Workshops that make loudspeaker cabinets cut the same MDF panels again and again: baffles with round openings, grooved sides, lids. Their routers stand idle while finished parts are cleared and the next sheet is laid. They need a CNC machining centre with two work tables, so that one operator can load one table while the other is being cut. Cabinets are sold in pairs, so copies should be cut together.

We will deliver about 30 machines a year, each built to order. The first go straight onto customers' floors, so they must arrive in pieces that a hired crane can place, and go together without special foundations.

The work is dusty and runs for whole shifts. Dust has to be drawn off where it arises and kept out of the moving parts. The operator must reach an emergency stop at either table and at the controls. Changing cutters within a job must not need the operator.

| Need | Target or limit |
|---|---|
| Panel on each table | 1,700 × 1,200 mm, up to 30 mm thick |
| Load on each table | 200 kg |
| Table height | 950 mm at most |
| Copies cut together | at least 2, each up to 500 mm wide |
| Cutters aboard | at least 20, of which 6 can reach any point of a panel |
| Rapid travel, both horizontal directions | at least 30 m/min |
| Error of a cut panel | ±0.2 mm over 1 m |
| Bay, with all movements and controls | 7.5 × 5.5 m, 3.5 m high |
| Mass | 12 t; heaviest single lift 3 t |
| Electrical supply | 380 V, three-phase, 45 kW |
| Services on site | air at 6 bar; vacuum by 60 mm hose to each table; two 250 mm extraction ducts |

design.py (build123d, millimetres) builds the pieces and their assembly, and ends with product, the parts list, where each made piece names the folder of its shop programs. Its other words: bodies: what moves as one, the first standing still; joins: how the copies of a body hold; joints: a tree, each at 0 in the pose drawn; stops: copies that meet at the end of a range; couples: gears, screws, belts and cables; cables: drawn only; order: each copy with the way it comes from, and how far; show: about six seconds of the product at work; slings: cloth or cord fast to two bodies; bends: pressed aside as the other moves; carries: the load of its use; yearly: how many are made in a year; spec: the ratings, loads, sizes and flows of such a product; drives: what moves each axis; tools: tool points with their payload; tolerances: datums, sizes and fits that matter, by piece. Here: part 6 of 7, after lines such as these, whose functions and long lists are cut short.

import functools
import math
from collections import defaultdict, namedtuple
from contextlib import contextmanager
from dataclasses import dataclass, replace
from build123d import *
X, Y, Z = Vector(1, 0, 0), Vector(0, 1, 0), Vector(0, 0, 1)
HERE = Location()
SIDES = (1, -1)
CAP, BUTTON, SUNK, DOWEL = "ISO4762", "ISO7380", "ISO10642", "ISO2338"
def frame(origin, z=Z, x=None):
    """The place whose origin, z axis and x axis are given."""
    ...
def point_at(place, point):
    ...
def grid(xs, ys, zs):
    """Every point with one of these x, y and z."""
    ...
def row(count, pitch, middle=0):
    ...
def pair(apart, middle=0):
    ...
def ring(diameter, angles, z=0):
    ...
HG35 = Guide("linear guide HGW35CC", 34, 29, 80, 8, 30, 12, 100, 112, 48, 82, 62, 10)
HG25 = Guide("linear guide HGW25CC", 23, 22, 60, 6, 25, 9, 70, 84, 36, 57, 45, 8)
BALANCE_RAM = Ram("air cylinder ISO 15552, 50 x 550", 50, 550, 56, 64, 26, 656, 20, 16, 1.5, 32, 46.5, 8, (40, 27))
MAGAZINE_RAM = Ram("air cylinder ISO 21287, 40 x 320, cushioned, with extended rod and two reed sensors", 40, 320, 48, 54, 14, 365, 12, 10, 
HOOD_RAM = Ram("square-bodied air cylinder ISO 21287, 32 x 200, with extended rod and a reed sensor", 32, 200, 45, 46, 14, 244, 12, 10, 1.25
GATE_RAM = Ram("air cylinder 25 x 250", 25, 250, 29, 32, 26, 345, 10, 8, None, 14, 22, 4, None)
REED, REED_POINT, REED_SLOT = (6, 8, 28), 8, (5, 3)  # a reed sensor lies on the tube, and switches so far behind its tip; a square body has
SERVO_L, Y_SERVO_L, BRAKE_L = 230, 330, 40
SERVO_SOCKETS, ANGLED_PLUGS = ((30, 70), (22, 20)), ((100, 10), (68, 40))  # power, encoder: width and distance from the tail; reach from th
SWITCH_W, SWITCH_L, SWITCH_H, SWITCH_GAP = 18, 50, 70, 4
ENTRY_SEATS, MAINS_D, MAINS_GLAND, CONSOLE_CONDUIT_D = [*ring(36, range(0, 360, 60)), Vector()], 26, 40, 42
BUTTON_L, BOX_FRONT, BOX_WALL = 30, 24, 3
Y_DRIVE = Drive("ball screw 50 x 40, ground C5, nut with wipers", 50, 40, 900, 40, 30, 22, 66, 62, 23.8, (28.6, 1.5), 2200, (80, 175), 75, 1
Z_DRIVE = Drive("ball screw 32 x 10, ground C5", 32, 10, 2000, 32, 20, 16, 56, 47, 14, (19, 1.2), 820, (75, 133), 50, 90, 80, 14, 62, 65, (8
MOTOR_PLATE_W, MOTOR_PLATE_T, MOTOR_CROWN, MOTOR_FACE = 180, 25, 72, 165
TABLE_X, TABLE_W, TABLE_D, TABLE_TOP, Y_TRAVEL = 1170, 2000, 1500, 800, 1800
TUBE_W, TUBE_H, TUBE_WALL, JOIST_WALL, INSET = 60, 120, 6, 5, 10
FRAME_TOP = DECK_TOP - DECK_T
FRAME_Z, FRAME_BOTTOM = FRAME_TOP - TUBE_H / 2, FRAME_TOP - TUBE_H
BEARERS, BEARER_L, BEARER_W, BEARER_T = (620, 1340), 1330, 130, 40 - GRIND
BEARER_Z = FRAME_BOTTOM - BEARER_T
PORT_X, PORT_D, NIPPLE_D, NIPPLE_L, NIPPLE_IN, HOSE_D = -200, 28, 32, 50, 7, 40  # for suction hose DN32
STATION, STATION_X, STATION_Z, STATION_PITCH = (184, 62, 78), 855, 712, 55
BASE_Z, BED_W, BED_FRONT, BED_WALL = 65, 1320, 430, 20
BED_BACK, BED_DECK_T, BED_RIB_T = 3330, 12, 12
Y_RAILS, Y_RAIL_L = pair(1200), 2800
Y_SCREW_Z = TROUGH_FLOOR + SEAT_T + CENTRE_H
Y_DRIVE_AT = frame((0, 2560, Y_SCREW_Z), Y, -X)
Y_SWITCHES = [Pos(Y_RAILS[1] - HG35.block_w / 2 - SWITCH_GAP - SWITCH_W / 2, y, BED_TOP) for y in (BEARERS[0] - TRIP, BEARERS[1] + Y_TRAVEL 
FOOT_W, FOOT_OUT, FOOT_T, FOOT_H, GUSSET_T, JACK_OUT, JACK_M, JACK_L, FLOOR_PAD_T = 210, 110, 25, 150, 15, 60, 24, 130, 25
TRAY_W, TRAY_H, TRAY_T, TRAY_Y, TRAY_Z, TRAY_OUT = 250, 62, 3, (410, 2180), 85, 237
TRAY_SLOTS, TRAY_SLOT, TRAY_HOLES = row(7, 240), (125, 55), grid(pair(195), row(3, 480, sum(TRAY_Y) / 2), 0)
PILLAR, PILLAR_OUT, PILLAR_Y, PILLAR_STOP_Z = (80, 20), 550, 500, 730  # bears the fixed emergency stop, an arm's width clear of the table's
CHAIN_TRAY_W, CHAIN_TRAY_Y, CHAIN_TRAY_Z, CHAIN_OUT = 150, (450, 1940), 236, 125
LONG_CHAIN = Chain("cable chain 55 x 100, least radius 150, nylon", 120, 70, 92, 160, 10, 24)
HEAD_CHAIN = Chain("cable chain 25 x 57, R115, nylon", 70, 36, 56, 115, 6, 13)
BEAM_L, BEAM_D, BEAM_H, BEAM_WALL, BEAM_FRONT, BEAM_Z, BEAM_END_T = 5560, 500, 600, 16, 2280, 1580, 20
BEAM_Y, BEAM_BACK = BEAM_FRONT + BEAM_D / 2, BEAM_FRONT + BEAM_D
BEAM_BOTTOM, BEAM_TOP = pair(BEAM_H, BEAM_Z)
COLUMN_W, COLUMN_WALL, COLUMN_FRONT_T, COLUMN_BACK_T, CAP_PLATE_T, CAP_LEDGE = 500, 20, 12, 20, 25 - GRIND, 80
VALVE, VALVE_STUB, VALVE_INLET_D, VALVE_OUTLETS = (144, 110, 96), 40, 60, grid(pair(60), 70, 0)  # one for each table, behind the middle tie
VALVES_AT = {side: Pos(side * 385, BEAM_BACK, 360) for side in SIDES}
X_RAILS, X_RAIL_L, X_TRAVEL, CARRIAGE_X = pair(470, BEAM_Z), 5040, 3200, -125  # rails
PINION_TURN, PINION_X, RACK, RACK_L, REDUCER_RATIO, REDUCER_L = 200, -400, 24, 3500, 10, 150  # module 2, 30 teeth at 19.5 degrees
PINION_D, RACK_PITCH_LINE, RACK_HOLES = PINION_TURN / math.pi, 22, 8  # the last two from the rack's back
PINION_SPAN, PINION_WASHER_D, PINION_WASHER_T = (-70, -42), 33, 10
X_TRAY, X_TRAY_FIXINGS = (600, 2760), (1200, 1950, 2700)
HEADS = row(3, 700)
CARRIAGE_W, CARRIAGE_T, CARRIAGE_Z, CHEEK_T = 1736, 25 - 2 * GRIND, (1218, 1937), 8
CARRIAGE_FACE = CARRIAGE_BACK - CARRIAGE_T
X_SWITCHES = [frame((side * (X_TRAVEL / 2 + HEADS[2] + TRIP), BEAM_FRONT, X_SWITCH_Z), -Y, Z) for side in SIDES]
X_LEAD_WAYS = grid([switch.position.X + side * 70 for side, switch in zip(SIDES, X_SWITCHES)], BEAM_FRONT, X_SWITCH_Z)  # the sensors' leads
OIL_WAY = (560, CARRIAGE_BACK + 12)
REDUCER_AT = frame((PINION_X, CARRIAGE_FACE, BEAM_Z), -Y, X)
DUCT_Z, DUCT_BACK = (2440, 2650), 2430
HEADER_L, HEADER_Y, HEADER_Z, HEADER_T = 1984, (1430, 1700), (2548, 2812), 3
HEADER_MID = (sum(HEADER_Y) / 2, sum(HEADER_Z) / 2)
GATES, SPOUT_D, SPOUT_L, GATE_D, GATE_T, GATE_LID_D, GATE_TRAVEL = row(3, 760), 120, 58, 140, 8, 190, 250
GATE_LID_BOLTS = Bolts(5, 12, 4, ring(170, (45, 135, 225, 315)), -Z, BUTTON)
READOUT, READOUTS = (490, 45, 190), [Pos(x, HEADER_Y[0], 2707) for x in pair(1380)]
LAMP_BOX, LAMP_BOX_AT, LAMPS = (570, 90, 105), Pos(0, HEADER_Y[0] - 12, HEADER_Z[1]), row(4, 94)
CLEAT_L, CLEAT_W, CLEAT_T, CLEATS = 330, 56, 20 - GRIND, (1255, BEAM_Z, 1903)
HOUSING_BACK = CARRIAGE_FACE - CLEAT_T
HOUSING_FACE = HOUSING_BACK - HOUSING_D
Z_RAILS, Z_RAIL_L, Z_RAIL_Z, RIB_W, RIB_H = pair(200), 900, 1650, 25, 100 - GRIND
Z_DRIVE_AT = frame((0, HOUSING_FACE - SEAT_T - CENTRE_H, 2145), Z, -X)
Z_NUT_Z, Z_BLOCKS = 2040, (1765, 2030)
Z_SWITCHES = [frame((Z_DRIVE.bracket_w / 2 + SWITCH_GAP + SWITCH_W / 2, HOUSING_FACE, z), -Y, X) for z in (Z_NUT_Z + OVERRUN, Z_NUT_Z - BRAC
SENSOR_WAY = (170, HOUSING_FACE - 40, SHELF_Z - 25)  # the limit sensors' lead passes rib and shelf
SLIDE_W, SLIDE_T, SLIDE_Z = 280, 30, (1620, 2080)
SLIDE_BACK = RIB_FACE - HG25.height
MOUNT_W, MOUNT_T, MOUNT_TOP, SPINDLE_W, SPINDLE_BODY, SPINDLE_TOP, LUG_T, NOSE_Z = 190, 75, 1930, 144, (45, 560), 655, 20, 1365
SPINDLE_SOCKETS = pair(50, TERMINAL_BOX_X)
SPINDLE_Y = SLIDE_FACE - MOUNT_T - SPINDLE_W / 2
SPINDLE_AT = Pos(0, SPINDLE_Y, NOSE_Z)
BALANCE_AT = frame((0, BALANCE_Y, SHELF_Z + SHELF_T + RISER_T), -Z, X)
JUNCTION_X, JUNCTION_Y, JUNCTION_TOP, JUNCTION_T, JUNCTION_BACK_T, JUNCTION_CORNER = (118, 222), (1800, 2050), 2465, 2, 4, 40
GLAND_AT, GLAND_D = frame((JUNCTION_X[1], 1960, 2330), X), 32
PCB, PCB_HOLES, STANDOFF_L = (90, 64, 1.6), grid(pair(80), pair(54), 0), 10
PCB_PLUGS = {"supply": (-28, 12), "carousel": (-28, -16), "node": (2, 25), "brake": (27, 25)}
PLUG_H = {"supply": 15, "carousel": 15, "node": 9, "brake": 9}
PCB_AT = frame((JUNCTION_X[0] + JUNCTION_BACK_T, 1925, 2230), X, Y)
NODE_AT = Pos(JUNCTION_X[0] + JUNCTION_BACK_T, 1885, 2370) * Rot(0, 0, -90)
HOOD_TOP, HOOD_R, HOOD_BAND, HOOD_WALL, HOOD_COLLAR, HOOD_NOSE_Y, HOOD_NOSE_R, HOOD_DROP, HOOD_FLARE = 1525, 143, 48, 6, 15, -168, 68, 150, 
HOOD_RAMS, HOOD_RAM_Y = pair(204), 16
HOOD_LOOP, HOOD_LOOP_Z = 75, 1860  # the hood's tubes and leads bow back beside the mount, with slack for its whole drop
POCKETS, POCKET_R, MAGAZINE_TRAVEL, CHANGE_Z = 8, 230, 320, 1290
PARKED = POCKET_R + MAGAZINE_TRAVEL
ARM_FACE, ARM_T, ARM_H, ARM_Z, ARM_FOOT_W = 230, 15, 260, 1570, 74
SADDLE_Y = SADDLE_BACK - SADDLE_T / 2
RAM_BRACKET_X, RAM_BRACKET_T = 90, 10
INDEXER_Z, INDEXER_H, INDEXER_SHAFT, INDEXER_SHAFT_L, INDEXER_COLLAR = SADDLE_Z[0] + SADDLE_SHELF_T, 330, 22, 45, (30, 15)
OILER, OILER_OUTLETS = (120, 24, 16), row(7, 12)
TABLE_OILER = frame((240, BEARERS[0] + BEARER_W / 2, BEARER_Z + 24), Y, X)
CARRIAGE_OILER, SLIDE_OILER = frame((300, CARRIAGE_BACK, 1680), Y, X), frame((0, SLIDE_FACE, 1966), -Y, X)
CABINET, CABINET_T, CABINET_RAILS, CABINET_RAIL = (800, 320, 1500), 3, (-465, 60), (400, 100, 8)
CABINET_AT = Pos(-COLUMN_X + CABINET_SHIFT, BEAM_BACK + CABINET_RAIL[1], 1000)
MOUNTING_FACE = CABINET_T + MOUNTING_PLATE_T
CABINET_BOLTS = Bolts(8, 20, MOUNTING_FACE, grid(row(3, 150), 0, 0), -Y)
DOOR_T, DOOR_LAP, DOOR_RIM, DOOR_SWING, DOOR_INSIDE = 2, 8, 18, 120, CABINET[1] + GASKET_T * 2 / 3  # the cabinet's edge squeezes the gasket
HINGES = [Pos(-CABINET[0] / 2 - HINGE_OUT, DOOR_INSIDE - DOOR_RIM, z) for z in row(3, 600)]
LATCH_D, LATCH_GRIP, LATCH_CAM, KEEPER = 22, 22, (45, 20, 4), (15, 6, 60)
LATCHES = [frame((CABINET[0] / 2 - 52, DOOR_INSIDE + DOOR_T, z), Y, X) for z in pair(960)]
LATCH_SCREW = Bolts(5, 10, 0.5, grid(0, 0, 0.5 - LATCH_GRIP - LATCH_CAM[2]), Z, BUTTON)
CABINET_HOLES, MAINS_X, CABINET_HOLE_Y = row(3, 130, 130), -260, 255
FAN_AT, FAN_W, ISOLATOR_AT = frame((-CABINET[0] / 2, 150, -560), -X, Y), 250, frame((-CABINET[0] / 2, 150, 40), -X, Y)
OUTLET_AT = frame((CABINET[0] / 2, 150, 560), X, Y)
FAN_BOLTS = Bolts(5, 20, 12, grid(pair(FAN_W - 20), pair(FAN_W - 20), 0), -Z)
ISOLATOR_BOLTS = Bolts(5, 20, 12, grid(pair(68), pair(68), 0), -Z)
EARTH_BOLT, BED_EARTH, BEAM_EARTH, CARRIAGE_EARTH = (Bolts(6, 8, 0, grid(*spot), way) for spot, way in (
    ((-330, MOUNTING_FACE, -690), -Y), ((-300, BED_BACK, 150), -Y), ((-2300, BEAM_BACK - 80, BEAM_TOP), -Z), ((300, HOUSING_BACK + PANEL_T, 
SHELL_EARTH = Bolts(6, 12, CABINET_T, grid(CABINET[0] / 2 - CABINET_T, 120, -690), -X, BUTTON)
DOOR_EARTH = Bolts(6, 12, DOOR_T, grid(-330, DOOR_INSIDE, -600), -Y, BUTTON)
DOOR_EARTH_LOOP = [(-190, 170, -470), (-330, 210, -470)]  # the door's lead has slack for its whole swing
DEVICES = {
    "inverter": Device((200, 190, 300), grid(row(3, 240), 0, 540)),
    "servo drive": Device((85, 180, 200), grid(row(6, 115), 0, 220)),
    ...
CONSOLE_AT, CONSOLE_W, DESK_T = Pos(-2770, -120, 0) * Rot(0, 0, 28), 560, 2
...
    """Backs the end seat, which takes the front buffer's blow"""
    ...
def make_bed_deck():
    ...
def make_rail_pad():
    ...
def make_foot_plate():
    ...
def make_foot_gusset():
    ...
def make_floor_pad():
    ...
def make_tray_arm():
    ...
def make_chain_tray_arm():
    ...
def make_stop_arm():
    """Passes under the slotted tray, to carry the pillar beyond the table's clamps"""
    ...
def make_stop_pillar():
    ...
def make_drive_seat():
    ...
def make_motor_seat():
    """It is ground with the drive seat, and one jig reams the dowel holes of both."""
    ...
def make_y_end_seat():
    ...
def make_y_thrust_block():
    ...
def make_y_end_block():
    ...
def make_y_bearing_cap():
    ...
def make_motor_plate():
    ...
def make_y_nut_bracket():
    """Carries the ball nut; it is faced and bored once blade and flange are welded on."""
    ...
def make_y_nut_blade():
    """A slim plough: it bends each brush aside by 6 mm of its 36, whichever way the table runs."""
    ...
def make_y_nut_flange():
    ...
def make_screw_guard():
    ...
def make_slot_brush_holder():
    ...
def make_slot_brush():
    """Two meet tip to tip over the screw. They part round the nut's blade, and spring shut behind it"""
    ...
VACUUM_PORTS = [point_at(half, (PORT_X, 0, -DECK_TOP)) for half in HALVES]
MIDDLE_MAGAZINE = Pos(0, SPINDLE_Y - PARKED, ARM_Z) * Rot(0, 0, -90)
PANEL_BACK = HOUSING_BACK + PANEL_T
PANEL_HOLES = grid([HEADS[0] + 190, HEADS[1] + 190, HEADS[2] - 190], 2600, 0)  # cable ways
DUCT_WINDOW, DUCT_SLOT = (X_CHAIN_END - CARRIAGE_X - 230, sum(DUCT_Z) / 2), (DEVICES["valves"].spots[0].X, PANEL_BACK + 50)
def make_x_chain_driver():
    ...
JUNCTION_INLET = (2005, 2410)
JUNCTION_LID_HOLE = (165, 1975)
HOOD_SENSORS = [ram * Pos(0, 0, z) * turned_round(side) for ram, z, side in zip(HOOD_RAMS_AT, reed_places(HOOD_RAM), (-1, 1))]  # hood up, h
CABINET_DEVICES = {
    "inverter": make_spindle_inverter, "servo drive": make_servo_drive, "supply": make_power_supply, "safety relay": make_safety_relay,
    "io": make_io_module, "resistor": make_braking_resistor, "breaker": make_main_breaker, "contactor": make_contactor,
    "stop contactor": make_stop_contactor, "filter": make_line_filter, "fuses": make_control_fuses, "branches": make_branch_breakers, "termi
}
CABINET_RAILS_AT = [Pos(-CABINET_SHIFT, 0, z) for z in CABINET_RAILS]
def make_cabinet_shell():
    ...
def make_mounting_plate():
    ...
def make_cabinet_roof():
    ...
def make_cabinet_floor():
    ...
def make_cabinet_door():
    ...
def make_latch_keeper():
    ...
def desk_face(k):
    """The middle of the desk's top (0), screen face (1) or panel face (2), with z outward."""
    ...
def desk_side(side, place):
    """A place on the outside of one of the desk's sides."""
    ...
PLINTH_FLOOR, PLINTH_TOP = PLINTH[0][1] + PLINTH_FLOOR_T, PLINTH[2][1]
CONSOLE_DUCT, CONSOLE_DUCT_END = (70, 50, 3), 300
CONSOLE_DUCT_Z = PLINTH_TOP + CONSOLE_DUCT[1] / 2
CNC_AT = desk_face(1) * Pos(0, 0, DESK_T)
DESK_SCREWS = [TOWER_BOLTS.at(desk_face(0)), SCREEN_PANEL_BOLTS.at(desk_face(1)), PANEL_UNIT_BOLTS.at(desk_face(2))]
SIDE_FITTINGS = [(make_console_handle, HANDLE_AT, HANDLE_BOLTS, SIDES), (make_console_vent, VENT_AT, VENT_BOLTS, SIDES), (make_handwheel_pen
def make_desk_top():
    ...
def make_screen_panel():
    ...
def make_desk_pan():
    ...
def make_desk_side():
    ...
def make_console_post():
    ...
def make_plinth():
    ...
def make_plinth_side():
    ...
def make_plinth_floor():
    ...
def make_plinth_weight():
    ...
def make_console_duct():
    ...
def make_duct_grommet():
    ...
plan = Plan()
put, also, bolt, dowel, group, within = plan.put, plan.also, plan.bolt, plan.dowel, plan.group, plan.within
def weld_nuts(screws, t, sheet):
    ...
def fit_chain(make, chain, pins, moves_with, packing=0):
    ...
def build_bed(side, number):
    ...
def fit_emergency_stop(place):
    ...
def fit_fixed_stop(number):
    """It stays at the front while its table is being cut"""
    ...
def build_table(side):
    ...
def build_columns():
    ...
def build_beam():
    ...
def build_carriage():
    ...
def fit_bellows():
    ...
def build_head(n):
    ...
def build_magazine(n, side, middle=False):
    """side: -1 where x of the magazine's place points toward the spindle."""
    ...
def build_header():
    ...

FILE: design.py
def fit_device(kind, make, wall):
    places = [Pos(spot + Y * wall) for spot in DEVICES[kind].spots]
    put(make, places, Y)
    bolt(device_bolts(DEVICES[kind]), *places)


def earth_stud(bolts):
    bolt(bolts)
    put(make_nut_m6, frame(bolts.spots[0], bolts.way), bolts.way, 30)


def build_cabinet():
    with group("cabinet", Y):
        shell = put(make_cabinet_shell)
        put(make_latch_keeper, [Pos(CABINET[0] / 2 - CABINET_T, latch.position.Y - LATCH_GRIP, latch.position.Z) for latch in LATCHES], Y, weld=shell)
        roof, floor = (put(make, Pos(0, 0, side * (CABINET[2] + CABINET_T) / 2), Z * side, weld=shell) for side, make in zip(SIDES, (make_cabinet_roof, make_cabinet_floor)))
        above, below = ([frame(hole, Z * side) for hole in grid(CABINET_HOLES, CABINET_HOLE_Y, side * (CABINET[2] / 2 + CABINET_T))] for side in SIDES)
        put(make_cable_entry, above, press=roof)
        put(make_cable_entry, below[:2], -Z, press=floor)
        put(make_conduit_entry, below[2], -Z, press=floor)
        mains = Vector(MAINS_X, CABINET_HOLE_Y, -CABINET[2] / 2)
        put(make_mains_gland, frame(mains - Z * CABINET_T, -Z), -Z)
        put(make_mains_gland_nut, Pos(mains), travel=30)
        earth_stud(SHELL_EARTH)
    put(make_mounting_plate, way=Y)
    bolt(CABINET_BOLTS, *CABINET_RAILS_AT)
    bolt(EARTH_BOLT)
    for kind, make in CABINET_DEVICES.items():
        fit_device(kind, make, MOUNTING_FACE)
    for make, place, bolts in ((make_cabinet_fan, FAN_AT, FAN_BOLTS), (make_outlet_filter, OUTLET_AT, FAN_BOLTS), (make_isolator, ISOLATOR_AT, ISOLATOR_BOLTS)):
        with within(place):
            put(make)
            bolt(bolts)
            put(make_nut_m5, [frame(spot - Z * CABINET_T, -Z) for spot in bolts.spots], -Z, 30)
    hang_door(shell)


def hang_door(shell):
    latches = [f"latch {n}" for n in range(1, len(LATCHES) + 1)]
    plan.joint("door", "hinge", "door", HINGES[1].position, Z, [0, DOOR_SWING], holds_by="hand", after=dict.fromkeys(latches, 90))
    pins = put(make_hinge_pin, HINGES, -X, weld=shell)
    eyes = also(make_hinge_eye, HINGES, "door")
    plan.stops.append({"joint": "door", "at": DOOR_SWING, "between": [eyes[0], pins[0]]})
    with group("cabinet door", Y), within(body="door"):
        door = put(make_cabinet_door, weld=eyes)
        put(make_door_gasket, Pos(0, DOOR_INSIDE, 0), -Y, glue=door)
        earth_stud(DOOR_EARTH)
        for latch, place in zip(latches, LATCHES):
            with within(place):
                unit = put(make_latch_body) + also(make_latch_handle, body=latch)
                put(make_latch_nut, frame((0, 0, -DOOR_T), -Z), -Z, 40)
                plan.joint(latch, "hinge", latch, (0, 0, 0), Z, [0, 90], holds_by=unit)
                with within(body=latch):
                    put(make_latch_cam, Pos(0, 0, -LATCH_GRIP), -Z, 30)
                    bolt(LATCH_SCREW)

def build_console():
    with group("console", Z):
        floor = put(make_plinth_floor)
        put(make_plinth_weight, Pos(0, PLINTH_WEIGHT_Y, PLINTH_FLOOR), weld=floor)
        post = put(make_console_post, Pos(0, CONSOLE_POST_Y, PLINTH_FLOOR), weld=floor)
        plinth = put(make_plinth, travel=1000, weld=floor + post)
        for side in SIDES:
            put(make_plinth_side, Pos(side * (CONSOLE_W - PLINTH_T) / 2, 0, 0), X * side, weld=plinth + floor)
        duct = put(make_console_duct, Pos(0, 0, CONSOLE_DUCT_Z), Y, weld=plinth)
        pan = put(make_desk_pan, weld=post)
        walls = []
        for side in SIDES:
            walls += put(make_desk_side, Pos(side * (CONSOLE_W - DESK_T) / 2, 0, 0), X * side, weld=pan)
            weld_nuts([bolts.at(desk_side(side, place)) for _, place, bolts, sides in SIDE_FITTINGS if side in sides], DESK_T, walls[-1:])
        with group("desk top", Vector(0, -1, 1).normalized()):
            weld_nuts(DESK_SCREWS, DESK_T, put(make_desk_top, weld=walls))
        put(make_lead_grommet, frame((0, CONSOLE_POST_Y + CONSOLE_POST_D / 2, CONSOLE_DUCT_Z), Y), Y, press=post)
        put(make_duct_grommet, Pos(0, CONSOLE_DUCT_END, CONSOLE_DUCT_Z), Y, press=duct)
        put(make_castor, CASTORS, -Z)
        bolt(CASTOR_BOLTS, *CASTORS)
        with within(desk_face(0)):
            put(make_signal_tower)
            also(make_signal_lens)
            bolt(TOWER_BOLTS)
        with within(CNC_AT):
            with group("screen panel", Z):
                weld_nuts([CNC_BOLTS], DESK_T, put(make_screen_panel))
                put(make_cnc_unit)
                also(make_cnc_screen)
                bolt(CNC_BOLTS)
        bolt(SCREEN_PANEL_BOLTS, desk_face(1))
        with within(desk_face(2)):
            put(make_operator_panel)
            bolt(PANEL_UNIT_BOLTS)
            fit_emergency_stop(Pos(CONSOLE_STOP))
        for make, place, bolts, sides in SIDE_FITTINGS:
            for side in sides:
                with within(desk_side(side, place)):
                    put(make)
                    bolt(bolts)


CARRIAGE = Pos(CARRIAGE_X, 0, 0)
STATIONS = {-1: 1, 1: 2}  # side: number of its table
BED_SIDES = {}
for side, number in STATIONS.items():
    with within(Pos(side * TABLE_X, 0, 0)):
        BED_SIDES[side] = build_bed(side, number)
build_columns()
for side, number in STATIONS.items():
    with within(Pos(side * TABLE_X, 0, 0), f"table {number}"):
        build_table(side)
build_beam()
with within(CARRIAGE, "carriage"):
    build_carriage()
fit_bellows()
with within(CARRIAGE, "carriage"):
    for number, head in enumerate(HEADS, 1):
        with within(Pos(head, 0, 0)):
            build_head(number)
    for number, side in ((1, -1), (3, 1)):
        with within(Pos(side * (HEADS[2] + PARKED), SPINDLE_Y, ARM_Z)):
            build_magazine(number, side)
    with within(MIDDLE_MAGAZINE):
        build_magazine(2, 1, middle=True)
    build_header()
with within(X_CHAIN_AT):
    fit_chain(make_x_chain, LONG_CHAIN, X_PINS, "carriage", TRAY_T)
with within(X_CHAIN_END_AT, "carriage"):
    put(make_x_chain_driver, way=-Z, travel=200)
    bolt(X_DRIVER_BOLTS)
    bolt(chain_bolts(LONG_CHAIN))
with within(CABINET_AT):
    build_cabinet()
for side, number in STATIONS.items():
    with within(Pos(side * (TABLE_X + BED_W / 2 + PILLAR_OUT), PILLAR_Y, PILLAR_STOP_Z)):
        fit_fixed_stop(number)
with within(CONSOLE_AT):
    build_console()


# ================================================================ cables and hoses
RUBBER, SERVO_LEAD, ENCODER_LEAD, AIR_TUBE, EARTH_LEAD = "black rubber", "#d9701e plastic", "#2f8a4a plastic", "#2f6fd0 plastic", "#9bb52a plastic"
SPINDLE_D, POWER_D, ENCODER_D, BUS_D, LEAD_D, TUBE_D, CONDUIT_D, EARTH_D = 13, 12, 7, 10, 5, 6, 26, 7
SUPPLY_D, REED_LEAD_D, OIL_D, OIL_LINE = 13, 3, 4, "#d8c98a plastic"


def on(body, *points, place=HERE):
    return [(body, point_at(place, point)) for point in points]


def stop_at(body, point, way):
    return [body, [round(v, 2) for v in point], [round(v, 4) for v in way]]


def bent(corners, radius):
    """The way of a cable from corner to corner, bent at each to this radius where there is room."""
    (first, start), (last, end) = corners[0], corners[-1]
    ways = [(b - a).normalized() for (_, a), (_, b) in zip(corners, corners[1:])]
    legs = [(b - a).length for (_, a), (_, b) in zip(corners, corners[1:])]
    cuts = [0, *(radius * math.tan(math.radians(a.get_angle(b) / 2)) for a, b in zip(ways, ways[1:])), 0]
    room = [min(1, (leg - 1) / (a + b + 1e-6)) for leg, a, b in zip(legs, cuts, cuts[1:])]
    through = [(first, start, ways[0])]
    for k, (body, corner) in enumerate(corners[1:-1], 1):
        cut = cuts[k] * min(room[k - 1 : k + 1])
        through += [(body, corner - ways[k - 1] * cut, ways[k - 1]), (body, corner + ways[k] * cut, ways[k])] if cut > 1 else [(body, corner, ways[k])]
    through.append((last, end, ways[-1]))
    return [stop_at(*stop) for stop in through]


def lay(d, finish, corners, radius=None):
    plan.cables.append({"d": d, "finish": finish, "through": bent(corners, radius or 3.2 * d)})
    return plan.cables[-1]["through"]


def loop_through(body, contacts):
    """Short leads from the back of each button or lamp to the next."""
    for a, b in zip(contacts, contacts[1:]):
        lay(4, RUBBER, on(body, a, a + Y * 16, b + Y * 16, b))


def oil_inlet(oiler):
    """The last corners of the line to a distributor."""
    return [point_at(oiler, (OILER[0] / 2 + out, 0, OILER[2] / 2)) for out in (25, 0)]


def share_oil(body, oiler, routes, place):
    """A line from each outlet of a distributor, along its route."""
    for x, route in zip(OILER_OUTLETS, routes):
        outlet = [point_at(oiler, (x, OILER[1] / 2 + out, OILER[2] / 2)) for out in (6, 24)]
        lay(OIL_D, OIL_LINE, on(body, *outlet, *route, place=place))


def in_chain(place, pins, across, up=0):
    """The corners of a lane through a cable chain, from its fixed end."""
    lane = [point_at(place, (x, across, z)) for x, z in beside(pins, up)]
    return [lane[0], *(b for a, b, c in zip(lane, lane[1:], lane[2:]) if (b - a).get_angle(c - b) > 0.5), lane[-1]]


# ---------------------------------------------------------------- in the cabinet
def terminal(kind, k=0, along=0):
    (_, d, h), spots = DEVICES[kind]
    return spots[k] + Vector(along, MOUNTING_FACE + d + 10, 15 - h / 2)


def at_depth(point, y):
    return Vector(point.X, y, point.Z)


def link(d, start, end, depth, finish=RUBBER):
    lay(d, finish, on("frame", start, at_depth(start, depth), at_depth(end, depth), end, place=CABINET_AT))


def leave_cabinet(start, hole, side, seat):
    """From a terminal to one of the seven ways of an entry in the cabinet's roof (side 1) or floor (-1)."""
    mouth = Vector(CABINET_HOLES[hole], CABINET_HOLE_Y, side * (CABINET[2] / 2 - 60)) + ENTRY_SEATS[seat]
    return on("frame", start, at_depth(start, mouth.Y + 20), mouth, place=CABINET_AT)


def earth_bar(k):
    return terminal("terminals", 0, 14 * k - 220)


def to_earth(bolts):
    """The last corners of a lead to an earth screw's head, or to its nut where it has one."""
    way = bolts.way if bolts.grip else -bolts.way
    return [bolts.spots[0] + way * distance for distance in (60, 6)]


def at_height(corners, z):
    """Goes on straight up or down."""
    body, point = corners[-1]
    return corners + [(body, Vector(point.X, point.Y, z))]


def wire_cabinet():
    switch = [point_at(ISOLATOR_AT, (0, y, -60)) for y in pair(28)]
    mouth, floor = Vector(MAINS_X, CABINET_HOLE_Y, -CABINET[2] / 2), MAINS_D / 2 - CABINET_AT.position.Z
    lay(MAINS_D, RUBBER, on("frame", (mouth.X, 560, floor), (mouth.X, mouth.Y, floor), (mouth.X, mouth.Y, -120), switch[1] + X * 90, switch[1], place=CABINET_AT))
    lay(EARTH_D, EARTH_LEAD, on("frame", mouth, mouth + Z * 75, earth_bar(0) + Y * 60, earth_bar(0), place=CABINET_AT))
    for k, (bolts, body) in enumerate(((EARTH_BOLT, "frame"), (DOOR_EARTH, "door"), (SHELL_EARTH, "frame")), 1):
        slack = DOOR_EARTH_LOOP if body == "door" else ()
        lay(EARTH_D, EARTH_LEAD, on("frame", earth_bar(k), earth_bar(k) + Y * 50, *slack, place=CABINET_AT) + on(body, *to_earth(bolts), place=CABINET_AT))
    feed = terminal("breaker", 0, -30)
    lay(18, RUBBER, on("frame", switch[0], switch[0] + X * 60, switch[0] + (60, 135, 0), at_depth(feed, 285), feed, place=CABINET_AT))
    for a, b in (("breaker", "filter"), ("filter", "contactor"), ("contactor", "branches")):
        link(18, terminal(a, 0, 22), terminal(b, 0, -22), 212)
    branches = [terminal("branches", 0, x) for x in row(11, 54)]
    drives = [*(("servo drive", k) for k in range(6)), *(("inverter", k) for k in (2, 1, 0))]
    for (kind, k), branch in zip(drives, branches[1:]):
        d, depth = (10, 240) if kind == "servo drive" else (12, 300)
        link(d, branch, terminal(kind, k, -27), depth)
    for a, b in zip([("io", 0), *drives], [*drives, ("safety relay", 0)]):  # fieldbus and torque-off loop
        link(LEAD_D, terminal(*a, -6), terminal(*b, -13), 232, ENCODER_LEAD)
    for k in range(len(HEADS)):
        link(10, terminal("inverter", k, 30), terminal("resistor", k), 256)
    link(8, branches[-1], terminal("supply", 1, -26), 190)
    link(10, terminal("supply", 1, 26), terminal("stop contactor", 0, -14), 180)
    link(10, terminal("stop contactor", 0, 14), terminal("fuses", 0, -15), 200)
    link(6, terminal("safety relay", 0, 13), terminal("stop contactor"), 160)  # its coil and mirror contact
    link(8, terminal("breaker"), branches[0] - X * 14, 175)
    link(8, branches[0], terminal("supply", 0, -26), 190)
    link(8, terminal("supply", 0, 26), terminal("fuses", 0, -22), 180)
    fuses = [terminal("fuses", 0, x) for x in row(4, 10, 7)]
    for fuse, load in zip(fuses, (terminal("safety relay", 0, -3), terminal("io", 0, 60), terminal("terminals", 0, 195))):
        link(6, fuse, load, 168)
    link(6, terminal("safety relay", 0, 10), terminal("contactor"), 176)
    link(6, terminal("safety relay", 0, -8), terminal("terminals", 0, 165), 186)  # the console's emergency stop
    link(6, terminal("io", 0, 95), terminal("terminals", 0, 180), 150, ENCODER_LEAD)  # the console's fieldbus
    fan = point_at(FAN_AT, (85, 0, -45))
    lay(LEAD_D, RUBBER, on("frame", fuses[3], at_depth(fuses[3], fan.Y), fan + X * 60, fan, place=CABINET_AT))


# ---------------------------------------------------------------- beds and tables
FLOOR_LANE = BED_BACK + 260


def over_floor(corners, d, lane, x):
    """From under the cabinet along the floor behind the beds."""
    corners = at_height(corners, d / 2)
    return corners + on("frame", (corners[-1][1].X, FLOOR_LANE + 15 * lane, d / 2), (x, FLOOR_LANE + 15 * lane, d / 2))


def wire_bed(side, n):
    bed, table, middle = Pos(side * TABLE_X, 0, 0), f"table {n}", side * TABLE_X
    for k, ((d, finish), (out, beyond)) in enumerate(zip(((POWER_D, SERVO_LEAD), (ENCODER_D, ENCODER_LEAD)), ANGLED_PLUGS)):
        plug = Vector(middle + out, Y_DRIVE_AT.position.Y + MOTOR_FACE + Y_SERVO_L + beyond, Y_SCREW_Z)
        run = over_floor(leave_cabinet(terminal("servo drive", 3 + n, 6 + 14 * k), n - 1, -1, k), d, 6 * n + k, plug.X)
        lay(d, finish, run + on("frame", (plug.X, BED_BACK + 70, d / 2), at_depth(plug, BED_BACK + 70), plug))
    front, rear = (point_at(bed * place, (0, 0, 14)) for place in Y_SWITCHES)
    run = over_floor(leave_cabinet(terminal("io", 0, 20 * n), n - 1, -1, 2), LEAD_D, 6 * n + 2, middle + 300)
    lay(LEAD_D, RUBBER, run + on("frame", (middle + 300, BED_BACK + 20, LEAD_D / 2), (middle + 300, BED_BACK + 20, rear.Z), (middle + 300, rear.Y, rear.Z), rear - X * SWITCH_W / 2))
    lay(LEAD_D, RUBBER, on("frame", rear - Y * SWITCH_W / 2, front + Y * SWITCH_W / 2))

    def to_table(d, across, up=0):
        """Under the middle tie, up into the tray and round the chain."""
        lane = in_chain(bed * Pos(-side * (BED_W / 2 + CHAIN_OUT), 0, CHAIN_TRAY_Z) * Y_CHAIN_AT, Y_PINS, side * across, up)
        return on("frame", (lane[0].X, BEAM_FRONT - 70, d / 2), at_depth(lane[0], CHAIN_TRAY_Y[1] + 70), *lane)

    under = BEARER_Z + 10
    valve = VALVES_AT[side]
    inlet, plug = point_at(valve, (0, VALVE[1] + VALVE_STUB, 0)), point_at(valve, (-side * VALVE[0] / 2, VALVE[1] / 2, 0))
    lay(VALVE_INLET_D, RUBBER, on("frame", at_depth(inlet, BED_BACK + FOOT_OUT), inlet))  # from the works' vacuum pump
    x = plug.X - side * 60
    run = over_floor(leave_cabinet(terminal("io", 0, 20 * n - 10), n - 1, -1, 4), LEAD_D, 6 * n + 4, x)
    lay(LEAD_D, RUBBER, run + on("frame", (x, plug.Y, LEAD_D / 2), (x, plug.Y, plug.Z), plug))
    for port, outlet, across, y in zip(VACUUM_PORTS[::side], VALVE_OUTLETS[::-side], (27, -16), (1020, 1065)):  # their hose clips are left off
        run, stub = to_table(HOSE_D, across), on("frame", outlet - Z * (VALVE[2] / 2 + VALVE_STUB), place=valve)
        x, nipple = run[0][1].X, point_at(bed, port + Z * (FRAME_TOP - NIPPLE_L))
        lay(HOSE_D, RUBBER, at_height(stub, HOSE_D / 2) + run + on(table, (x, y, under), (nipple.X, y, under), nipple - Z * 126, nipple))
    earth = on("frame", *to_earth(BED_EARTH), place=bed)
    run = over_floor(leave_cabinet(earth_bar(3 + n), n - 1, -1, 5), EARTH_D, 6 * n + 5, earth[0][1].X)
    lay(EARTH_D, EARTH_LEAD, run + at_height(earth[::-1], EARTH_D / 2)[::-1])
    run, station = to_table(8, -43), point_at(bed, (side * STATION_X, INSET, FRAME_Z))
    x = run[0][1].X
    run = over_floor(leave_cabinet(terminal("safety relay", 0, 4), n - 1, -1, 3), 8, 6 * n + 3, x) + run
    buttons = [point_at(bed, hole + (side * STATION_X, INSET + BUTTON_L, STATION_Z)) for hole in STATION_HOLES]
    lay(8, RUBBER, run + on(table, (x, 1110, under + 24), (station.X, 1110, under + 24), at_depth(station, 900), station - Y * 6, buttons[1] - Z * 6))
    link(LEAD_D, terminal("safety relay", 0, 4), terminal("io", 0, -10 - 10 * n), 146 + 7 * n)  # the cores of start and pause run on to their inputs
    loop_through(table, buttons)
    (_, d, h), (pump,) = DEVICES["table pump"]
    run, inlet = to_table(OIL_D, -43, 12), oil_inlet(bed * TABLE_OILER)
    feed = over_floor(on("frame", pump + (10 * side, BEAM_BACK + d - 10, -h / 2), pump + (10 * side, BEAM_BACK + d + 20, -h)), OIL_D, 17 + n, x)
    lay(OIL_D, OIL_LINE, feed + run + on(table, (x, 900, under + 24), (inlet[0].X, 900, under + 24), *inlet))
    y, z = point_at(TABLE_OILER, (0, 0, OILER[2] / 2)).Y, BEARER_Z - 14
    fronts = [[(240, y + 50, under - 10), (x, y + 50, under - 10), (x, BEARERS[0] + HG35.block_l / 2, z)] for x in Y_RAILS]
    rears = [[(240, y + 60, under - 10), (x, y + 60, under - 10), (x, y + 160, z), (x, BEARERS[1] - HG35.block_l / 2, z)] for x in Y_RAILS]
    into, out_of = (point_at(Y_NUT_AT * BLADE_AT, port) for port in (BLADE_INLET, BLADE_OUTLET))  # their drive-in fittings are left off
    share_oil(table, TABLE_OILER, [[(120, y, into.Z), into + X * 40, into], fronts[0], *rears, fronts[1]], bed)
    lay(OIL_D, OIL_LINE, on(table, out_of, point_at(Y_NUT_AT, (0, Y_DRIVE.flats / 2, Y_DRIVE.flange_t / 2)), place=bed))


def wire_fixed_stops():
    """One loop from the safety relay to the left fixed stop and on to the right one, through the slotted trays; its ties are left off."""
    slot, lying, over = sum(TRAY_Y) / 2 + TRAY_SLOTS[-1], TRAY_Z + TRAY_T + LEAD_D, TRAY_Z + TRAY_H + 20
    behind, contact = PILLAR_Y + PILLAR[1] / 2 + 20, PILLAR_Y - PILLAR[1] / 2 - STATION[1] + BUTTON_L

    def climb(side, shift):
        """From the floor up through the tray's last slot, along the tray and up behind the pillar."""
        x, pillar = (side * (TABLE_X + BED_W / 2 + out) + shift for out in (TRAY_OUT, PILLAR_OUT))
        return on("frame", (x, slot, LEAD_D / 2), (x, slot, lying), (x, behind, lying), (x, behind, over),
                  (pillar, behind, over), (pillar, behind, PILLAR_STOP_Z), (pillar, contact, PILLAR_STOP_Z))

    first, back, last = climb(-1, -4), climb(-1, 4), climb(1, 0)
    lay(LEAD_D, RUBBER, over_floor(leave_cabinet(terminal("safety relay", 0, 7), 0, -1, 6), LEAD_D, 3, first[0][1].X) + first)
    lay(LEAD_D, RUBBER, over_floor(back[:0:-1], LEAD_D, 4, last[0][1].X) + last)


def wire_console():
    duct = CONSOLE_DUCT_Z
    d, hole = CONSOLE_CONDUIT_D, point_at(CABINET_AT, (CABINET_HOLES[2], CABINET_HOLE_Y, -CABINET[2] / 2))
    floor = [(-3200, 800), (-2960, 1060), (-2600, 960), (-2080, 410), (-1560, 150), (-1050, 125), (-580, 190), (-280, 480), (0, 1100), (0, FLOOR_LANE), (hole.X, FLOOR_LANE), (hole.X, hole.Y)]
    end = point_at(CABINET_AT, terminal("terminals", 0, 220))
    run = on("frame", (0, CONSOLE_POST_Y + CONSOLE_POST_D / 2 + 3, duct), (0, CONSOLE_DUCT_END + 330, duct), place=CONSOLE_AT)
    conduit = lay(d, RUBBER, run + on("frame", *((x, y, d / 2) for x, y in floor), hole), 400)
    screen, keys = point_at(CNC_AT, (0, 0, -70)), point_at(desk_face(2), (0, 0, -45))
    behind, below = point_at(desk_face(1), (0, 0, -140)), point_at(desk_face(2), (0, 0, -90))
    down = bent(on("frame", screen, behind, (0, CONSOLE_POST_Y, DESK[5][1]), (0, CONSOLE_POST_Y, duct), place=CONSOLE_AT) + run[:1], 52)
    plan.cables.append({"d": 16, "finish": RUBBER, "through": down[:-1] + conduit + bent(on("frame", hole, at_depth(end, hole.Y), end), 52)[1:]})
    lay(8, RUBBER, on("frame", screen, behind, below, keys, place=CONSOLE_AT * Pos(80, 0, 0)))
    lay(LEAD_D, RUBBER, on("frame", screen - X * 60, behind - X * 60, point_at(desk_face(0), (0, 0, -50)), desk_face(0).position, place=CONSOLE_AT))
    stop = CONSOLE_STOP - Z * BUTTON_L
    lay(LEAD_D, RUBBER, on("frame", stop, stop - Z * 45, stop + (70, 0, -45), (stop.X + 70, stop.Y, -45), place=CONSOLE_AT * desk_face(2)))
    side, pendant = CONSOLE_W / 2 + 22, desk_side(1, PENDANT_AT)
    sag, radius = Pos(side, -235, 570), 205  # the lead hangs in a half circle, and is coiled there

    def coil(k):
        return point_at(CONSOLE_AT * sag * Rot(-45 * k / COIL_TURNS, 0, 0) * Pos(0, radius, 0) * Rot(0, 0, 90 * k), X * COIL_D / 2)

    down = on("frame", point_at(pendant, (36, -40, 22)), (side, -20, 1080), point_at(sag, (0, radius, 50)), place=CONSOLE_AT)
    up = on("frame", point_at(sag, (0, -radius, 50)), (side - 40, -590, 1050), *(point_at(desk_face(2), (226, *at)) for at in ((50, 62), (60, 8))), place=CONSOLE_AT)
    turns = [stop_at("frame", coil(k), (coil(k + 0.01) - coil(k)).normalized()) for k in range(4 * COIL_TURNS + 1)]
    lay(LEAD_D, "#55565a plastic", down, 200).extend(turns + bent(up, 200))


# ---------------------------------------------------------------- beam and carriage
def over_beam(start, d, lane, layer):
    """From a terminal up to the beam, along it, round the X chain and into the carriage's duct. layer: 0 for 380 V, 1 for signals, 2 for 24 V."""
    across = row(7, 14)[lane]
    chain = in_chain(X_CHAIN_AT, X_PINS, across, row(3, 16)[layer])
    run = at_height(leave_cabinet(start, layer, 1, lane), BEAM_TOP + d / 2 + 1 + 15 * layer)
    rise, window = run[-1][1], Vector(CARRIAGE_X + DUCT_WINDOW[0] - across, chain[0].Y, chain[-1].Z + 16)
    run += on("frame", at_depth(rise, chain[0].Y), (X_TRAY[0] - 200, chain[0].Y, rise.Z), chain[0] - X * 200, *chain)
    return run + on("carriage", window, at_depth(window, DUCT_BACK - 60 - 8 * lane))


def through_panel(n, seat, y):
    """Out of the duct by the hole beside head n, as far as y; seat: one of eight round the hole, a tube's half way between two, or its middle."""
    x, z, _ = PANEL_HOLES[n - 1] + (Vector() if seat is None else ring(56 if seat % 1 else 40, [45 * seat])[0])
    return on("carriage", (x, PANEL_BACK + 60, z), (x, y, z), place=CARRIAGE)


def from_valves(port, second=False):
    """Up from one of a valve's two outlets, or from the island's bus node, into the duct."""
    (_, _, h), (spot,) = DEVICES["valves"]
    x, y, z = spot.X + row(20, 12)[port], DUCT_SLOT[1] - 12 * second, DUCT_Z[0] + 45 + 12 * second
    return on("carriage", (x, y, spot.Z + h / 2), (x, y, z), (x, y + 90, z), place=CARRIAGE)


def wire_beam():
    for k, (place, side, hole) in enumerate(zip(X_SWITCHES, SIDES, X_LEAD_WAYS)):
        sensor, behind = point_at(place, (0, 0, 22)) + X * side * SWITCH_W / 2, at_depth(hole, BEAM_BACK + 22)
        run = at_height(leave_cabinet(terminal("io", 0, -40 - 20 * k), 2, 1, k), hole.Z + 60)
        along = [at_depth(run[-1][1], behind.Y)] if side > 0 else []
        lay(LEAD_D, RUBBER, run + on("frame", *along, behind + Z * 60, behind, at_depth(hole, sensor.Y), sensor))
    motor = CARRIAGE * REDUCER_AT * Pos(0, 0, REDUCER_L) * Rot(0, 0, 45)
    for k, (d, finish, back) in enumerate(((POWER_D, SERVO_LEAD, 70), (ENCODER_D, ENCODER_LEAD, 20))):
        run = over_beam(terminal("servo drive", 3, 6 + 14 * k), d, 6, k) + through_panel(1, 6 + k, HOUSING_BACK - 70 - 20 * k)
        lay(d, finish, at_height(run, CARRIAGE_Z[1] + 60) + on("carriage", (125, 0, SERVO_L - back), (88, 0, SERVO_L - back), place=motor))
    lay(BUS_D, RUBBER, over_beam(terminal("io", 0, 80), BUS_D, 0, 1) + from_valves(19)[::-1])
    lay(BUS_D, RUBBER, over_beam(terminal("fuses", 0, 26), BUS_D, 6, 2) + from_valves(19, True)[::-1])
    air = over_beam(terminal("io"), BUS_D, 1, 1)[5:]
    (_, d, h), (unit,) = DEVICES["air unit"]
    inlet, outlet = (on("frame", unit + (0, BEAM_BACK + d / 2, z)) for z in pair(h))
    behind, turn = BEAM_BACK + CAP_LEDGE + BUS_D, air[0][1]
    drop = on("frame", (unit.X, behind, BEAM_BOTTOM + 40), (unit.X, behind, BUS_D / 2), (unit.X, BED_BACK, BUS_D / 2))
    lay(BUS_D, AIR_TUBE, at_height(inlet, BEAM_BOTTOM + 120) + drop)  # from the works' air main, up behind the right column
    (w, d, h), (dump,) = DEVICES["dump valve"]
    dump, island = dump + Y * (PANEL_BACK + d / 2), DEVICES["valves"].spots[0].X + DEVICES["valves"].size[0] / 2
    run = at_height(outlet, turn.Z) + on("frame", (unit.X, BEAM_BACK - 60, turn.Z), at_depth(turn, BEAM_BACK - 60)) + air + from_valves(18)[:0:-1]
    lay(BUS_D, AIR_TUBE, at_height(run, DUCT_Z[0] - 40) + on("carriage", dump + Z * h, dump + Z * h / 2, place=CARRIAGE))
    for z, size, finish in ((25, TUBE_D, AIR_TUBE), (0, BUS_D, AIR_TUBE), (-25, LEAD_D, RUBBER)):  # the balances' air from ahead of the valve, the valves' air, its coil
        lay(size, finish, on("carriage", dump + (-w / 2, 0, z), (island, dump.Y, dump.Z + z), place=CARRIAGE))
    (w, d, _), (pump,) = DEVICES["table pump"]
    socket = pump + (-w / 4, BEAM_BACK + d, 0)
    run = over_floor(leave_cabinet(terminal("io", 0, -80), 1, -1, 6), LEAD_D, 20, socket.X)
    lay(LEAD_D, RUBBER, run + on("frame", (socket.X, socket.Y + 20, LEAD_D / 2), socket + Y * 20, socket))
    lay(EARTH_D, EARTH_LEAD, over_beam(earth_bar(6), EARTH_D, 2, 1) + on("carriage", *to_earth(CARRIAGE_EARTH), place=CARRIAGE))
    lay(EARTH_D, EARTH_LEAD, at_height(leave_cabinet(earth_bar(7), 2, 1, 5), to_earth(BEAM_EARTH)[0].Z) + on("frame", *to_earth(BEAM_EARTH)))
    valves, pump = (DEVICES[kind].spots[0] + Vector(side * DEVICES[kind].size[0] / 2, PANEL_BACK + 40, 0) for kind, side in (("valves", 1), ("oil pump", -1)))
    lay(LEAD_D, RUBBER, on("carriage", valves - Z * 50, pump + Z * 10, place=CARRIAGE))
    outlet = DEVICES["oil pump"].spots[0] + Vector(0, OIL_WAY[1], -DEVICES["oil pump"].size[2] / 2)
    inlet = oil_inlet(CARRIAGE_OILER)
    lay(OIL_D, OIL_LINE, on("carriage", outlet, (*OIL_WAY, inlet[0].Z), *inlet, place=CARRIAGE))
    y, pinion = inlet[0].Y, point_at(REDUCER_AT, (0, PINION_D / 2 + 4, sum(PINION_SPAN) / 2))
    routes = [[(pinion.X + 60, y, pinion.Z + 30), pinion + Z * 30, pinion]]  # this one drips on the pinion
    for k, (x, _, z) in enumerate(grid(HEADS, 0, X_RAILS)):
        side = math.copysign(1, CARRIAGE_OILER.position.X - x)
        nipple = Vector(x + side * HG35.block_l / 2, y, z)
        routes.append([(nipple.X + 25 * side, y, BEAM_Z + 58 - 5 * k), nipple + X * 25 * side, nipple])
    share_oil("carriage", CARRIAGE_OILER, routes, CARRIAGE)

def wire_head(n):
    head, slide = CARRIAGE * Pos(HEADS[n - 1], 0, 0), f"slide {n}"
    bus, unclamp, hood, balance, magazine, gate = range(6 * n - 6, 6 * n)
    screw_y, flange = Z_DRIVE_AT.position.Y, Z_DRIVE_AT.position.Z + MOTOR_FACE + SERVO_L + BRAKE_L
    behind_motor = (HOUSING_FACE - HEAD_CHAIN.height / 2, JUNCTION_TOP + 20)

    def fixed(*points):
        return on("carriage", *points, place=head)

    def to_plug(name, x):
        plug = point_at(PCB_AT, (*PCB_PLUGS[name], STANDOFF_L + PCB[2] + PLUG_H[name]))
        return fixed((x, plug.Y, plug.Z), plug)

    def to_node(socket, x=190):
        _, d, h = DEVICES["node"].size
        plug = point_at(NODE_AT, (row(7, 14)[socket], d + 10, 15 - h / 2))
        return fixed((x, plug.Y, plug.Z), plug)

    def from_node(socket, dy, dz):
        """Out through the junction box's back, to the chains."""
        y, z = JUNCTION_INLET[0] + dy, JUNCTION_INLET[1] + dz
        return to_node(socket, 198)[::-1] + fixed((198, y, z), (90, y, z), (90, *behind_motor))

    def round_chain(k, across):
        lane = in_chain(HEAD_CHAINS_AT[k], HEAD_PINS, across)
        return fixed((lane[0].X, *behind_motor), *lane[:-1]) + on(slide, lane[-1], place=head), lane[-1]

    def to_chains(seat):
        return at_height(through_panel(n, seat, behind_motor[0]), behind_motor[1])

    for k, (d, finish, back) in enumerate(((POWER_D, SERVO_LEAD, 70), (ENCODER_D, ENCODER_LEAD, 20))):
        run = over_beam(terminal("servo drive", n - 1, 6 + 14 * k), d, 2 + n, k) + through_panel(n, 1 + k, screw_y - 20 * k)
        over = fixed((190, screw_y - 20 * k, run[-1][1].Z)) if n == 3 else []
        lay(d, finish, run + over + fixed((190, screw_y, flange - back), (88, screw_y, flange - back)))
    lid = Vector(*JUNCTION_LID_HOLE, JUNCTION_TOP)
    lay(LEAD_D, RUBBER, to_plug("brake", lid.X - 4)[::-1] + fixed(lid + (-10, -6, -40), (lid.X - 10, screw_y, flange - 80), (88, screw_y, flange - 80)))
    run = from_valves(bus) + through_panel(n, 3, lid.Y + 20)
    over = fixed((lid.X + 8, lid.Y + 20, run[-1][1].Z)) if n == 3 else []
    lay(8, RUBBER, run + over + fixed(lid + (5, -9, 50), lid + (5, -9, -50)) + to_node(1))
    run = over_beam(terminal("fuses", 0, 10 * n - 13), SUPPLY_D, 1 + n, 2) + through_panel(n, 5, lid.Y + 7)
    over = fixed((lid.X + 5, lid.Y + 7, run[-1][1].Z)) if n == 3 else fixed(lid + (5, 7, 40))
    lay(SUPPLY_D, RUBBER, run + over + fixed(lid + (5, 7, -110)) + to_plug("supply", 195))
    lay(LEAD_D, RUBBER, to_node(3, 180)[::-1] + to_plug("node", 180))
    upper, lower = (point_at(place, (0, 0, HOUSING_FACE - SENSOR_WAY[1])) for place in Z_SWITCHES)
    lay(LEAD_D, RUBBER, fixed(lower + Z * SWITCH_W / 2, upper - Z * SWITCH_W / 2))
    lay(LEAD_D, RUBBER, fixed(upper + Z * SWITCH_W / 2, (upper.X, *SENSOR_WAY[1:]), SENSOR_WAY, Vector(SENSOR_WAY) + Z * 70) + to_node(4))
    sensors = from_node(0, 0, 0)
    power = over_beam(terminal("inverter", n - 1, 50), SPINDLE_D, n - 1, False) + to_chains(None)
    for k, (d, run) in enumerate(((BUS_D, sensors), (SPINDLE_D, power))):
        chain, end = round_chain(k, 0)
        socket = point_at(SPINDLE_AT, (SPINDLE_SOCKETS[k], -SPINDLE_W / 2 - 24, 545))
        lay(d, RUBBER, run + chain + on(slide, end - Z * 60, socket + Z * 125, socket, place=head))
    for k, (place, across) in enumerate(zip(HOOD_SENSORS, (-25, 12))):
        chain, end = round_chain(k, across)
        reed = point_at(Pos(0, SPINDLE_Y, HOOD_TOP) * place, (HOOD_RAM.tube / 2 + REED[0], 0, 0))
        out, knee = reed.X - 14 * SIDES[k], HOOD_LOOP_Z - 2 * TUBE_D
        run = from_node(5 + k, 0, 10 * SIDES[k]) + chain + on(slide, end - Z * 70, *grid(out, SPINDLE_Y, (MOUNT_TOP + 20, knee)), place=head)
        lay(REED_LEAD_D, RUBBER, run + on(f"hood {n}", *grid(out, reed.Y + HOOD_LOOP, (knee, reed.Z)), (out, reed.Y, reed.Z), reed, place=head))
    chain, end = round_chain(1, 22)
    (_, _, h), (pump,) = DEVICES["oil pump"]
    pump, inlet = pump + (10 * n - 20, DUCT_SLOT[1], h / 2), oil_inlet(SLIDE_OILER)
    run = on("carriage", pump, pump + Z * 70, place=CARRIAGE) + at_height(from_valves(unclamp, True)[:1], DUCT_Z[0] - 30)[1:] + from_valves(unclamp, True)[1:]
    lay(OIL_D, OIL_LINE, run + to_chains(0) + chain + on(slide, end - Z * 70, inlet[0] + Z * 30, *inlet, place=head))

    def round_slide(side, z):
        """Round the slide's edge, to pass between it and the rail."""
        return [(side * (SLIDE_W / 2 + 8), y, z) for y in (inlet[0].Y, SLIDE_BACK + 7)]

    nut, above = point_at(Z_NUT_AT, (-Z_DRIVE.flange / 2, 0, Z_DRIVE.flange_t / 2)), Z_BLOCKS[1] + HG25.block_l / 2 + 4
    lower, upper = ([[(side * 105, inlet[0].Y, 1988), *round_slide(side, 1972 - 9 * way), *grid(side * Z_RAILS[1], SLIDE_BACK + 7, (z - 25 * way, z))] for side in (-1, 1)]
                    for way, z in ((-1, Z_BLOCKS[0] + HG25.block_l / 2), (1, Z_BLOCKS[1] - HG25.block_l / 2)))
    to_nut = [(0, inlet[0].Y, above), *round_slide(1, above), (nut.X + 16, SLIDE_BACK + 7, above), nut + X * 16, nut]
    share_oil(slide, SLIDE_OILER, [lower[0], upper[0], to_nut, upper[1], lower[1]], head)
    chain, end = round_chain(0, -16)
    release = Vector(end.X, SPINDLE_Y + 48, NOSE_Z + SPINDLE_TOP)  # the port of the spindle's tool release
    lay(TUBE_D, AIR_TUBE, from_valves(unclamp) + to_chains(4.5) + chain + on(slide, end - Z * 55, release + Z * 20, release, place=head))
    for second, z in enumerate(pair(HOOD_RAM.length - HOOD_RAM.cap_l, HOOD_TOP + HOOD_RAM.length / 2)):
        for k, x in enumerate(HOOD_RAMS):
            chain, end = round_chain(k, (23 - 8 * second) * SIDES[k])
            port, out = Vector(x, SPINDLE_Y + HOOD_RAM_Y + HOOD_RAM.cap / 2, z), (1.5 - 0.1 * second) * x
            run = from_valves(hood, second) + to_chains(5.5 + second) + chain + on(slide, end - Z * 70, *grid(out, end.Y, (MOUNT_TOP + 20, HOOD_LOOP_Z)), place=head)
            back = end.Y + HOOD_LOOP
            lay(TUBE_D, AIR_TUBE, run + on(f"hood {n}", *grid(out, back, (HOOD_LOOP_Z, port.Z)), at_depth(port, back), port, place=head))
    elbow = point_at(BALANCE_AT, (0, 0, -BALANCE_RAM.cap_l / 2)) + Y * (BALANCE_RAM.cap + TUBE_D) / 2  # 4 bar under the piston lifts 660 N; the upper port breathes
    run = from_valves(balance) + through_panel(n, 0.5, elbow.Y + 45)
    lay(TUBE_D, AIR_TUBE, run + fixed((0, elbow.Y + 45, run[-1][1].Z), (0, elbow.Y, run[-1][1].Z), elbow))
    runs = [from_valves(port, second) + through_panel(n, seat, HOUSING_BACK - 25) for port, second, seat in ((magazine, 0, 3.5), (magazine, 1, 7.5), (bus, 1, 4))]
    conduit, outlet = wire_magazine(n, head, runs), GLAND_AT.position
    for d, finish, plug in ((9, RUBBER, to_plug("carousel", 180)), (6, ENCODER_LEAD, to_node(2, 183))):  # the carousel's power and its fieldbus
        lay(d, finish, plug[::-1] + fixed((183, outlet.Y, outlet.Z), outlet + X * 38)).extend(conduit[1:])
    low, high = grid(GATES[n - 1], HEADER_MID[0] + GATE_RAM.cap / 2, pair(GATE_RAM.length - GATE_RAM.cap_l, HEADER_Z[1] + GATE_LID_BOLTS.grip + GATE_RAM.length / 2))
    elbow = high + Y * TUBE_D / 2
    for second, corners in enumerate(([low + Y * 60, low], [low + (15, 70, 25), elbow + (0, 35, -160), elbow - Z * 60, elbow])):
        run = at_height(from_valves(gate, second) + through_panel(n, 1.5 + second, HOUSING_BACK - 40), HEADER_Z[1] + 30)
        lay(TUBE_D, AIR_TUBE, run + on("carriage", at_depth(run[-1][1], HEADER_Y[1])) + on("carriage", *corners, place=CARRIAGE))


def wire_magazine(n, head, runs):
    """The conduit to the carousel's motor, the tubes to the cylinder's two ports and the lead of its two sensors; x from the spindle."""
    saddle, outlet, z = f"magazine {n}", GLAND_AT.position + X * 38, ARM_Z + INDEXER_Z + INDEXER_H - 35
    nose, reed_top = RAM_BRACKET_X + RAM_BRACKET_T, MAGAZINE_RAM.tube / 2 + REED[0]
    far, near = (nose - along for along in reed_places(MAGAZINE_RAM))
    lines = [(TUBE_D, AIR_TUBE, x, MAGAZINE_RAM.cap / 2) for x in pair(MAGAZINE_RAM.length - MAGAZINE_RAM.cap_l, nose + MAGAZINE_RAM.length / 2)] + [(LEAD_D, RUBBER, near, reed_top)]

    def on_cylinder(x, up):
        return point_at(MIDDLE_MAGAZINE, (-MAGAZINE_TRAVEL - x, SADDLE_Y, up)) if n == 2 else Vector((n - 2) * (PARKED + x), SPINDLE_Y + SADDLE_Y, ARM_Z + up)

    lay(REED_LEAD_D, RUBBER, on("carriage", on_cylinder(near + REED[2] / 2, reed_top - 3), on_cylinder(far - REED[2] / 2, reed_top - 3), place=head))
    if n == 2:
        motor = Vector(0, SPINDLE_Y - PARKED, z)
        hanging, riding = [outlet + X * 150, (410, 1800, 1900)], [motor + (200, 130, 160), motor + X * 190, motor + X * 52]
        for run, (d, finish, *end) in zip(runs, lines):
            port = on_cylinder(*end)
            lay(d, finish, at_height(run, CARRIAGE_Z[1] + 60) + on("carriage", port + Z * 120, port, place=head))
    else:
        side = n - 2
        motor = Vector(side * PARKED, SPINDLE_Y, z)
        hanging = [outlet + X * 260] if n == 3 else [outlet + X * 85, outlet + (85, 270, 0), (-230, outlet.Y + 270, outlet.Z)]
        riding = [motor + (side * 160, 130, 260), motor + (side * 150, 130, 0), motor + (side * 39, 34, 0)]
        for k, (run, (d, finish, *end)) in enumerate(zip(runs, lines)):
            port, run = on_cylinder(*end), at_height(run, CLEATS[2] - 120 - (0, 10, -10)[k])
            foot = port + Vector(-side * 25, 0, 45) * (k == 2)  # the sensors' lead comes down inside the guard's rim
            gap = at_depth(run[-1][1], CARRIAGE_FACE - CLEAT_T / 2) - Z * 50  # between the housing and the carriage plate
            last = [(port.X - side * 190, port.Y + 60, gap.Z), port + (-side * 150, 0, 30), port + Z * 45] if k == 1 else grid(foot.X, (port.Y + 60, port.Y), gap.Z) + [foot] * (k == 2)
            lay(d, finish, run + on("carriage", gap) + on("carriage", (side * 145, gap.Y, gap.Z), (side * 145, port.Y + 60, gap.Z), *last, port, place=head))
    return lay(CONDUIT_D, RUBBER, on("carriage", outlet, *hanging, place=head) + on(saddle, *riding, place=head), 400)


def wire_header():
    inlet = point_at(LAMP_BOX_AT, (LAMP_INLET[0], 24, LAMP_INLET[1]))
    lamps = [point_at(LAMP_BOX_AT, hole + Y * BUTTON_L) for hole in LAMP_HOLES]
    run = at_height(from_valves(19) + through_panel(2, 7, HOUSING_BACK - 70), inlet.Z)
    lay(7, RUBBER, run + on("carriage", at_depth(inlet, HEADER_Y[1]), inlet, at_depth(lamps[-1], inlet.Y), lamps[-1], place=CARRIAGE))
    loop_through("carriage", [point_at(CARRIAGE, lamp) for lamp in lamps])
    for side, readout, lamp in zip(SIDES[::-1], READOUTS, lamps[::3]):
        socket, outlet = point_at(readout, (READOUT[0] / 2 + LEAD_GLAND[1], -READOUT[1] / 2, 0)), point_at(LAMP_BOX_AT, (side * 255, 0, LAMP_INLET[1]))
        lay(9, RUBBER, on("carriage", lamp, at_depth(lamp, inlet.Y), outlet, (socket.X + 40, outlet.Y, outlet.Z), socket + X * 40, socket, place=CARRIAGE))


wire_cabinet()
wire_fixed_stops()
wire_console()
wire_beam()
wire_header()
for side, number in STATIONS.items():
    wire_bed(side, number)
for number in range(1, len(HEADS) + 1):
    wire_head(number)

if __name__ == "__main__":
    assembly = Compound(children=[
        *plan.each(make_floor_pad),  # Floor pad
        *plan.each(make_bed_trough),  # Bed trough
        *plan.each(make_bed_rib),  # Bed rib
        *plan.each(make_trough_keel),  # Trough keel
        *plan.each(make_bed_side),  # Bed side
        *plan.each(make_bed_front),  # Bed front
        *plan.each(make_trough_gusset),  # Trough gusset
        *plan.each(make_bed_back),  # Bed back
        *plan.each(make_bed_deck),  # Bed deck
        *plan.each(make_rail_pad),  # Rail pad
        *plan.each(make_foot_plate),  # Foot plate
        *plan.each(make_foot_gusset),  # Foot gusset
        *plan.each(make_tray_arm),  # Tray arm
        *plan.each(make_tie_pad),  # Tie pad
        *plan.each(make_chain_tray_arm),  # Chain tray arm
        *plan.each(make_stop_arm),  # Stop arm
        *plan.each(make_stop_pillar),  # Stop pillar
        *plan.each(make_y_end_seat),  # Y end seat
        *plan.each(make_drive_seat),  # Drive seat
        *plan.each(make_motor_seat),  # Motor seat
        *plan.each(make_jack_screw),  # Jack screw
        *plan.each(make_thin_nut_m24),  # Thin nut M24
        *plan.each(make_y_rail),  # Y rail
        *plan.each(screw(CAP, 8, 30)),  # Cap screw M8x30
        *plan.each(make_y_block),  # Y block
        *plan.each(dowel_pin(10, 24)),  # Dowel 10x24
        *plan.each(make_y_thrust_block),  # Y thrust block
        *plan.each(screw(CAP, 12, 140)),  # Cap screw M12x140
        *plan.each(make_y_ball_screw),  # Y ball screw
        *plan.each(make_y_ball_nut),  # Y ball nut
        *plan.each(make_y_nut_bracket),  # Y nut bracket
        *plan.each(make_y_nut_blade),  # Y nut blade
        *plan.each(make_y_nut_flange),  # Y nut flange
        *plan.each(screw(CAP, 8, 25)),  # Cap screw M8x25
        *plan.each(make_y_rear_buffer),  # Y rear buffer
        *plan.each(make_y_front_buffer),  # Y front buffer
        *plan.each(make_y_thrust_bearing_outer),  # Y thrust bearing outer
        *plan.each(make_y_thrust_bearing_inner),  # Y thrust bearing inner
        *plan.each(make_y_bearing_cap),  # Y bearing cap
        *plan.each(screw(CAP, 6, 20)),  # Cap screw M6x20
        *plan.each(make_y_locknut),  # Y locknut
        *plan.each(make_y_coupling),  # Y coupling
        *plan.each(make_motor_plate),  # Motor plate
        *plan.each(screw(CAP, 12, 160)),  # Cap screw M12x160
        *plan.each(make_y_motor),  # Y motor
        *plan.each(make_y_rotor),  # Y rotor
        *plan.each(make_y_end_block),  # Y end block
        *plan.each(make_y_end_bearing_outer),  # Y end bearing outer
        *plan.each(make_y_end_bearing_inner),  # Y end bearing inner
        *plan.each(make_y_circlip),  # Y circlip
        *plan.each(make_screw_guard),  # Screw guard
        *plan.each(make_slot_brush_holder),  # Slot brush holder
        *plan.each(make_slot_brush),  # Slot brush
        *plan.each(screw(BUTTON, 4, 6)),  # Button screw M4x6
        *plan.each(screw(BUTTON, 5, 12)),  # Button screw M5x12
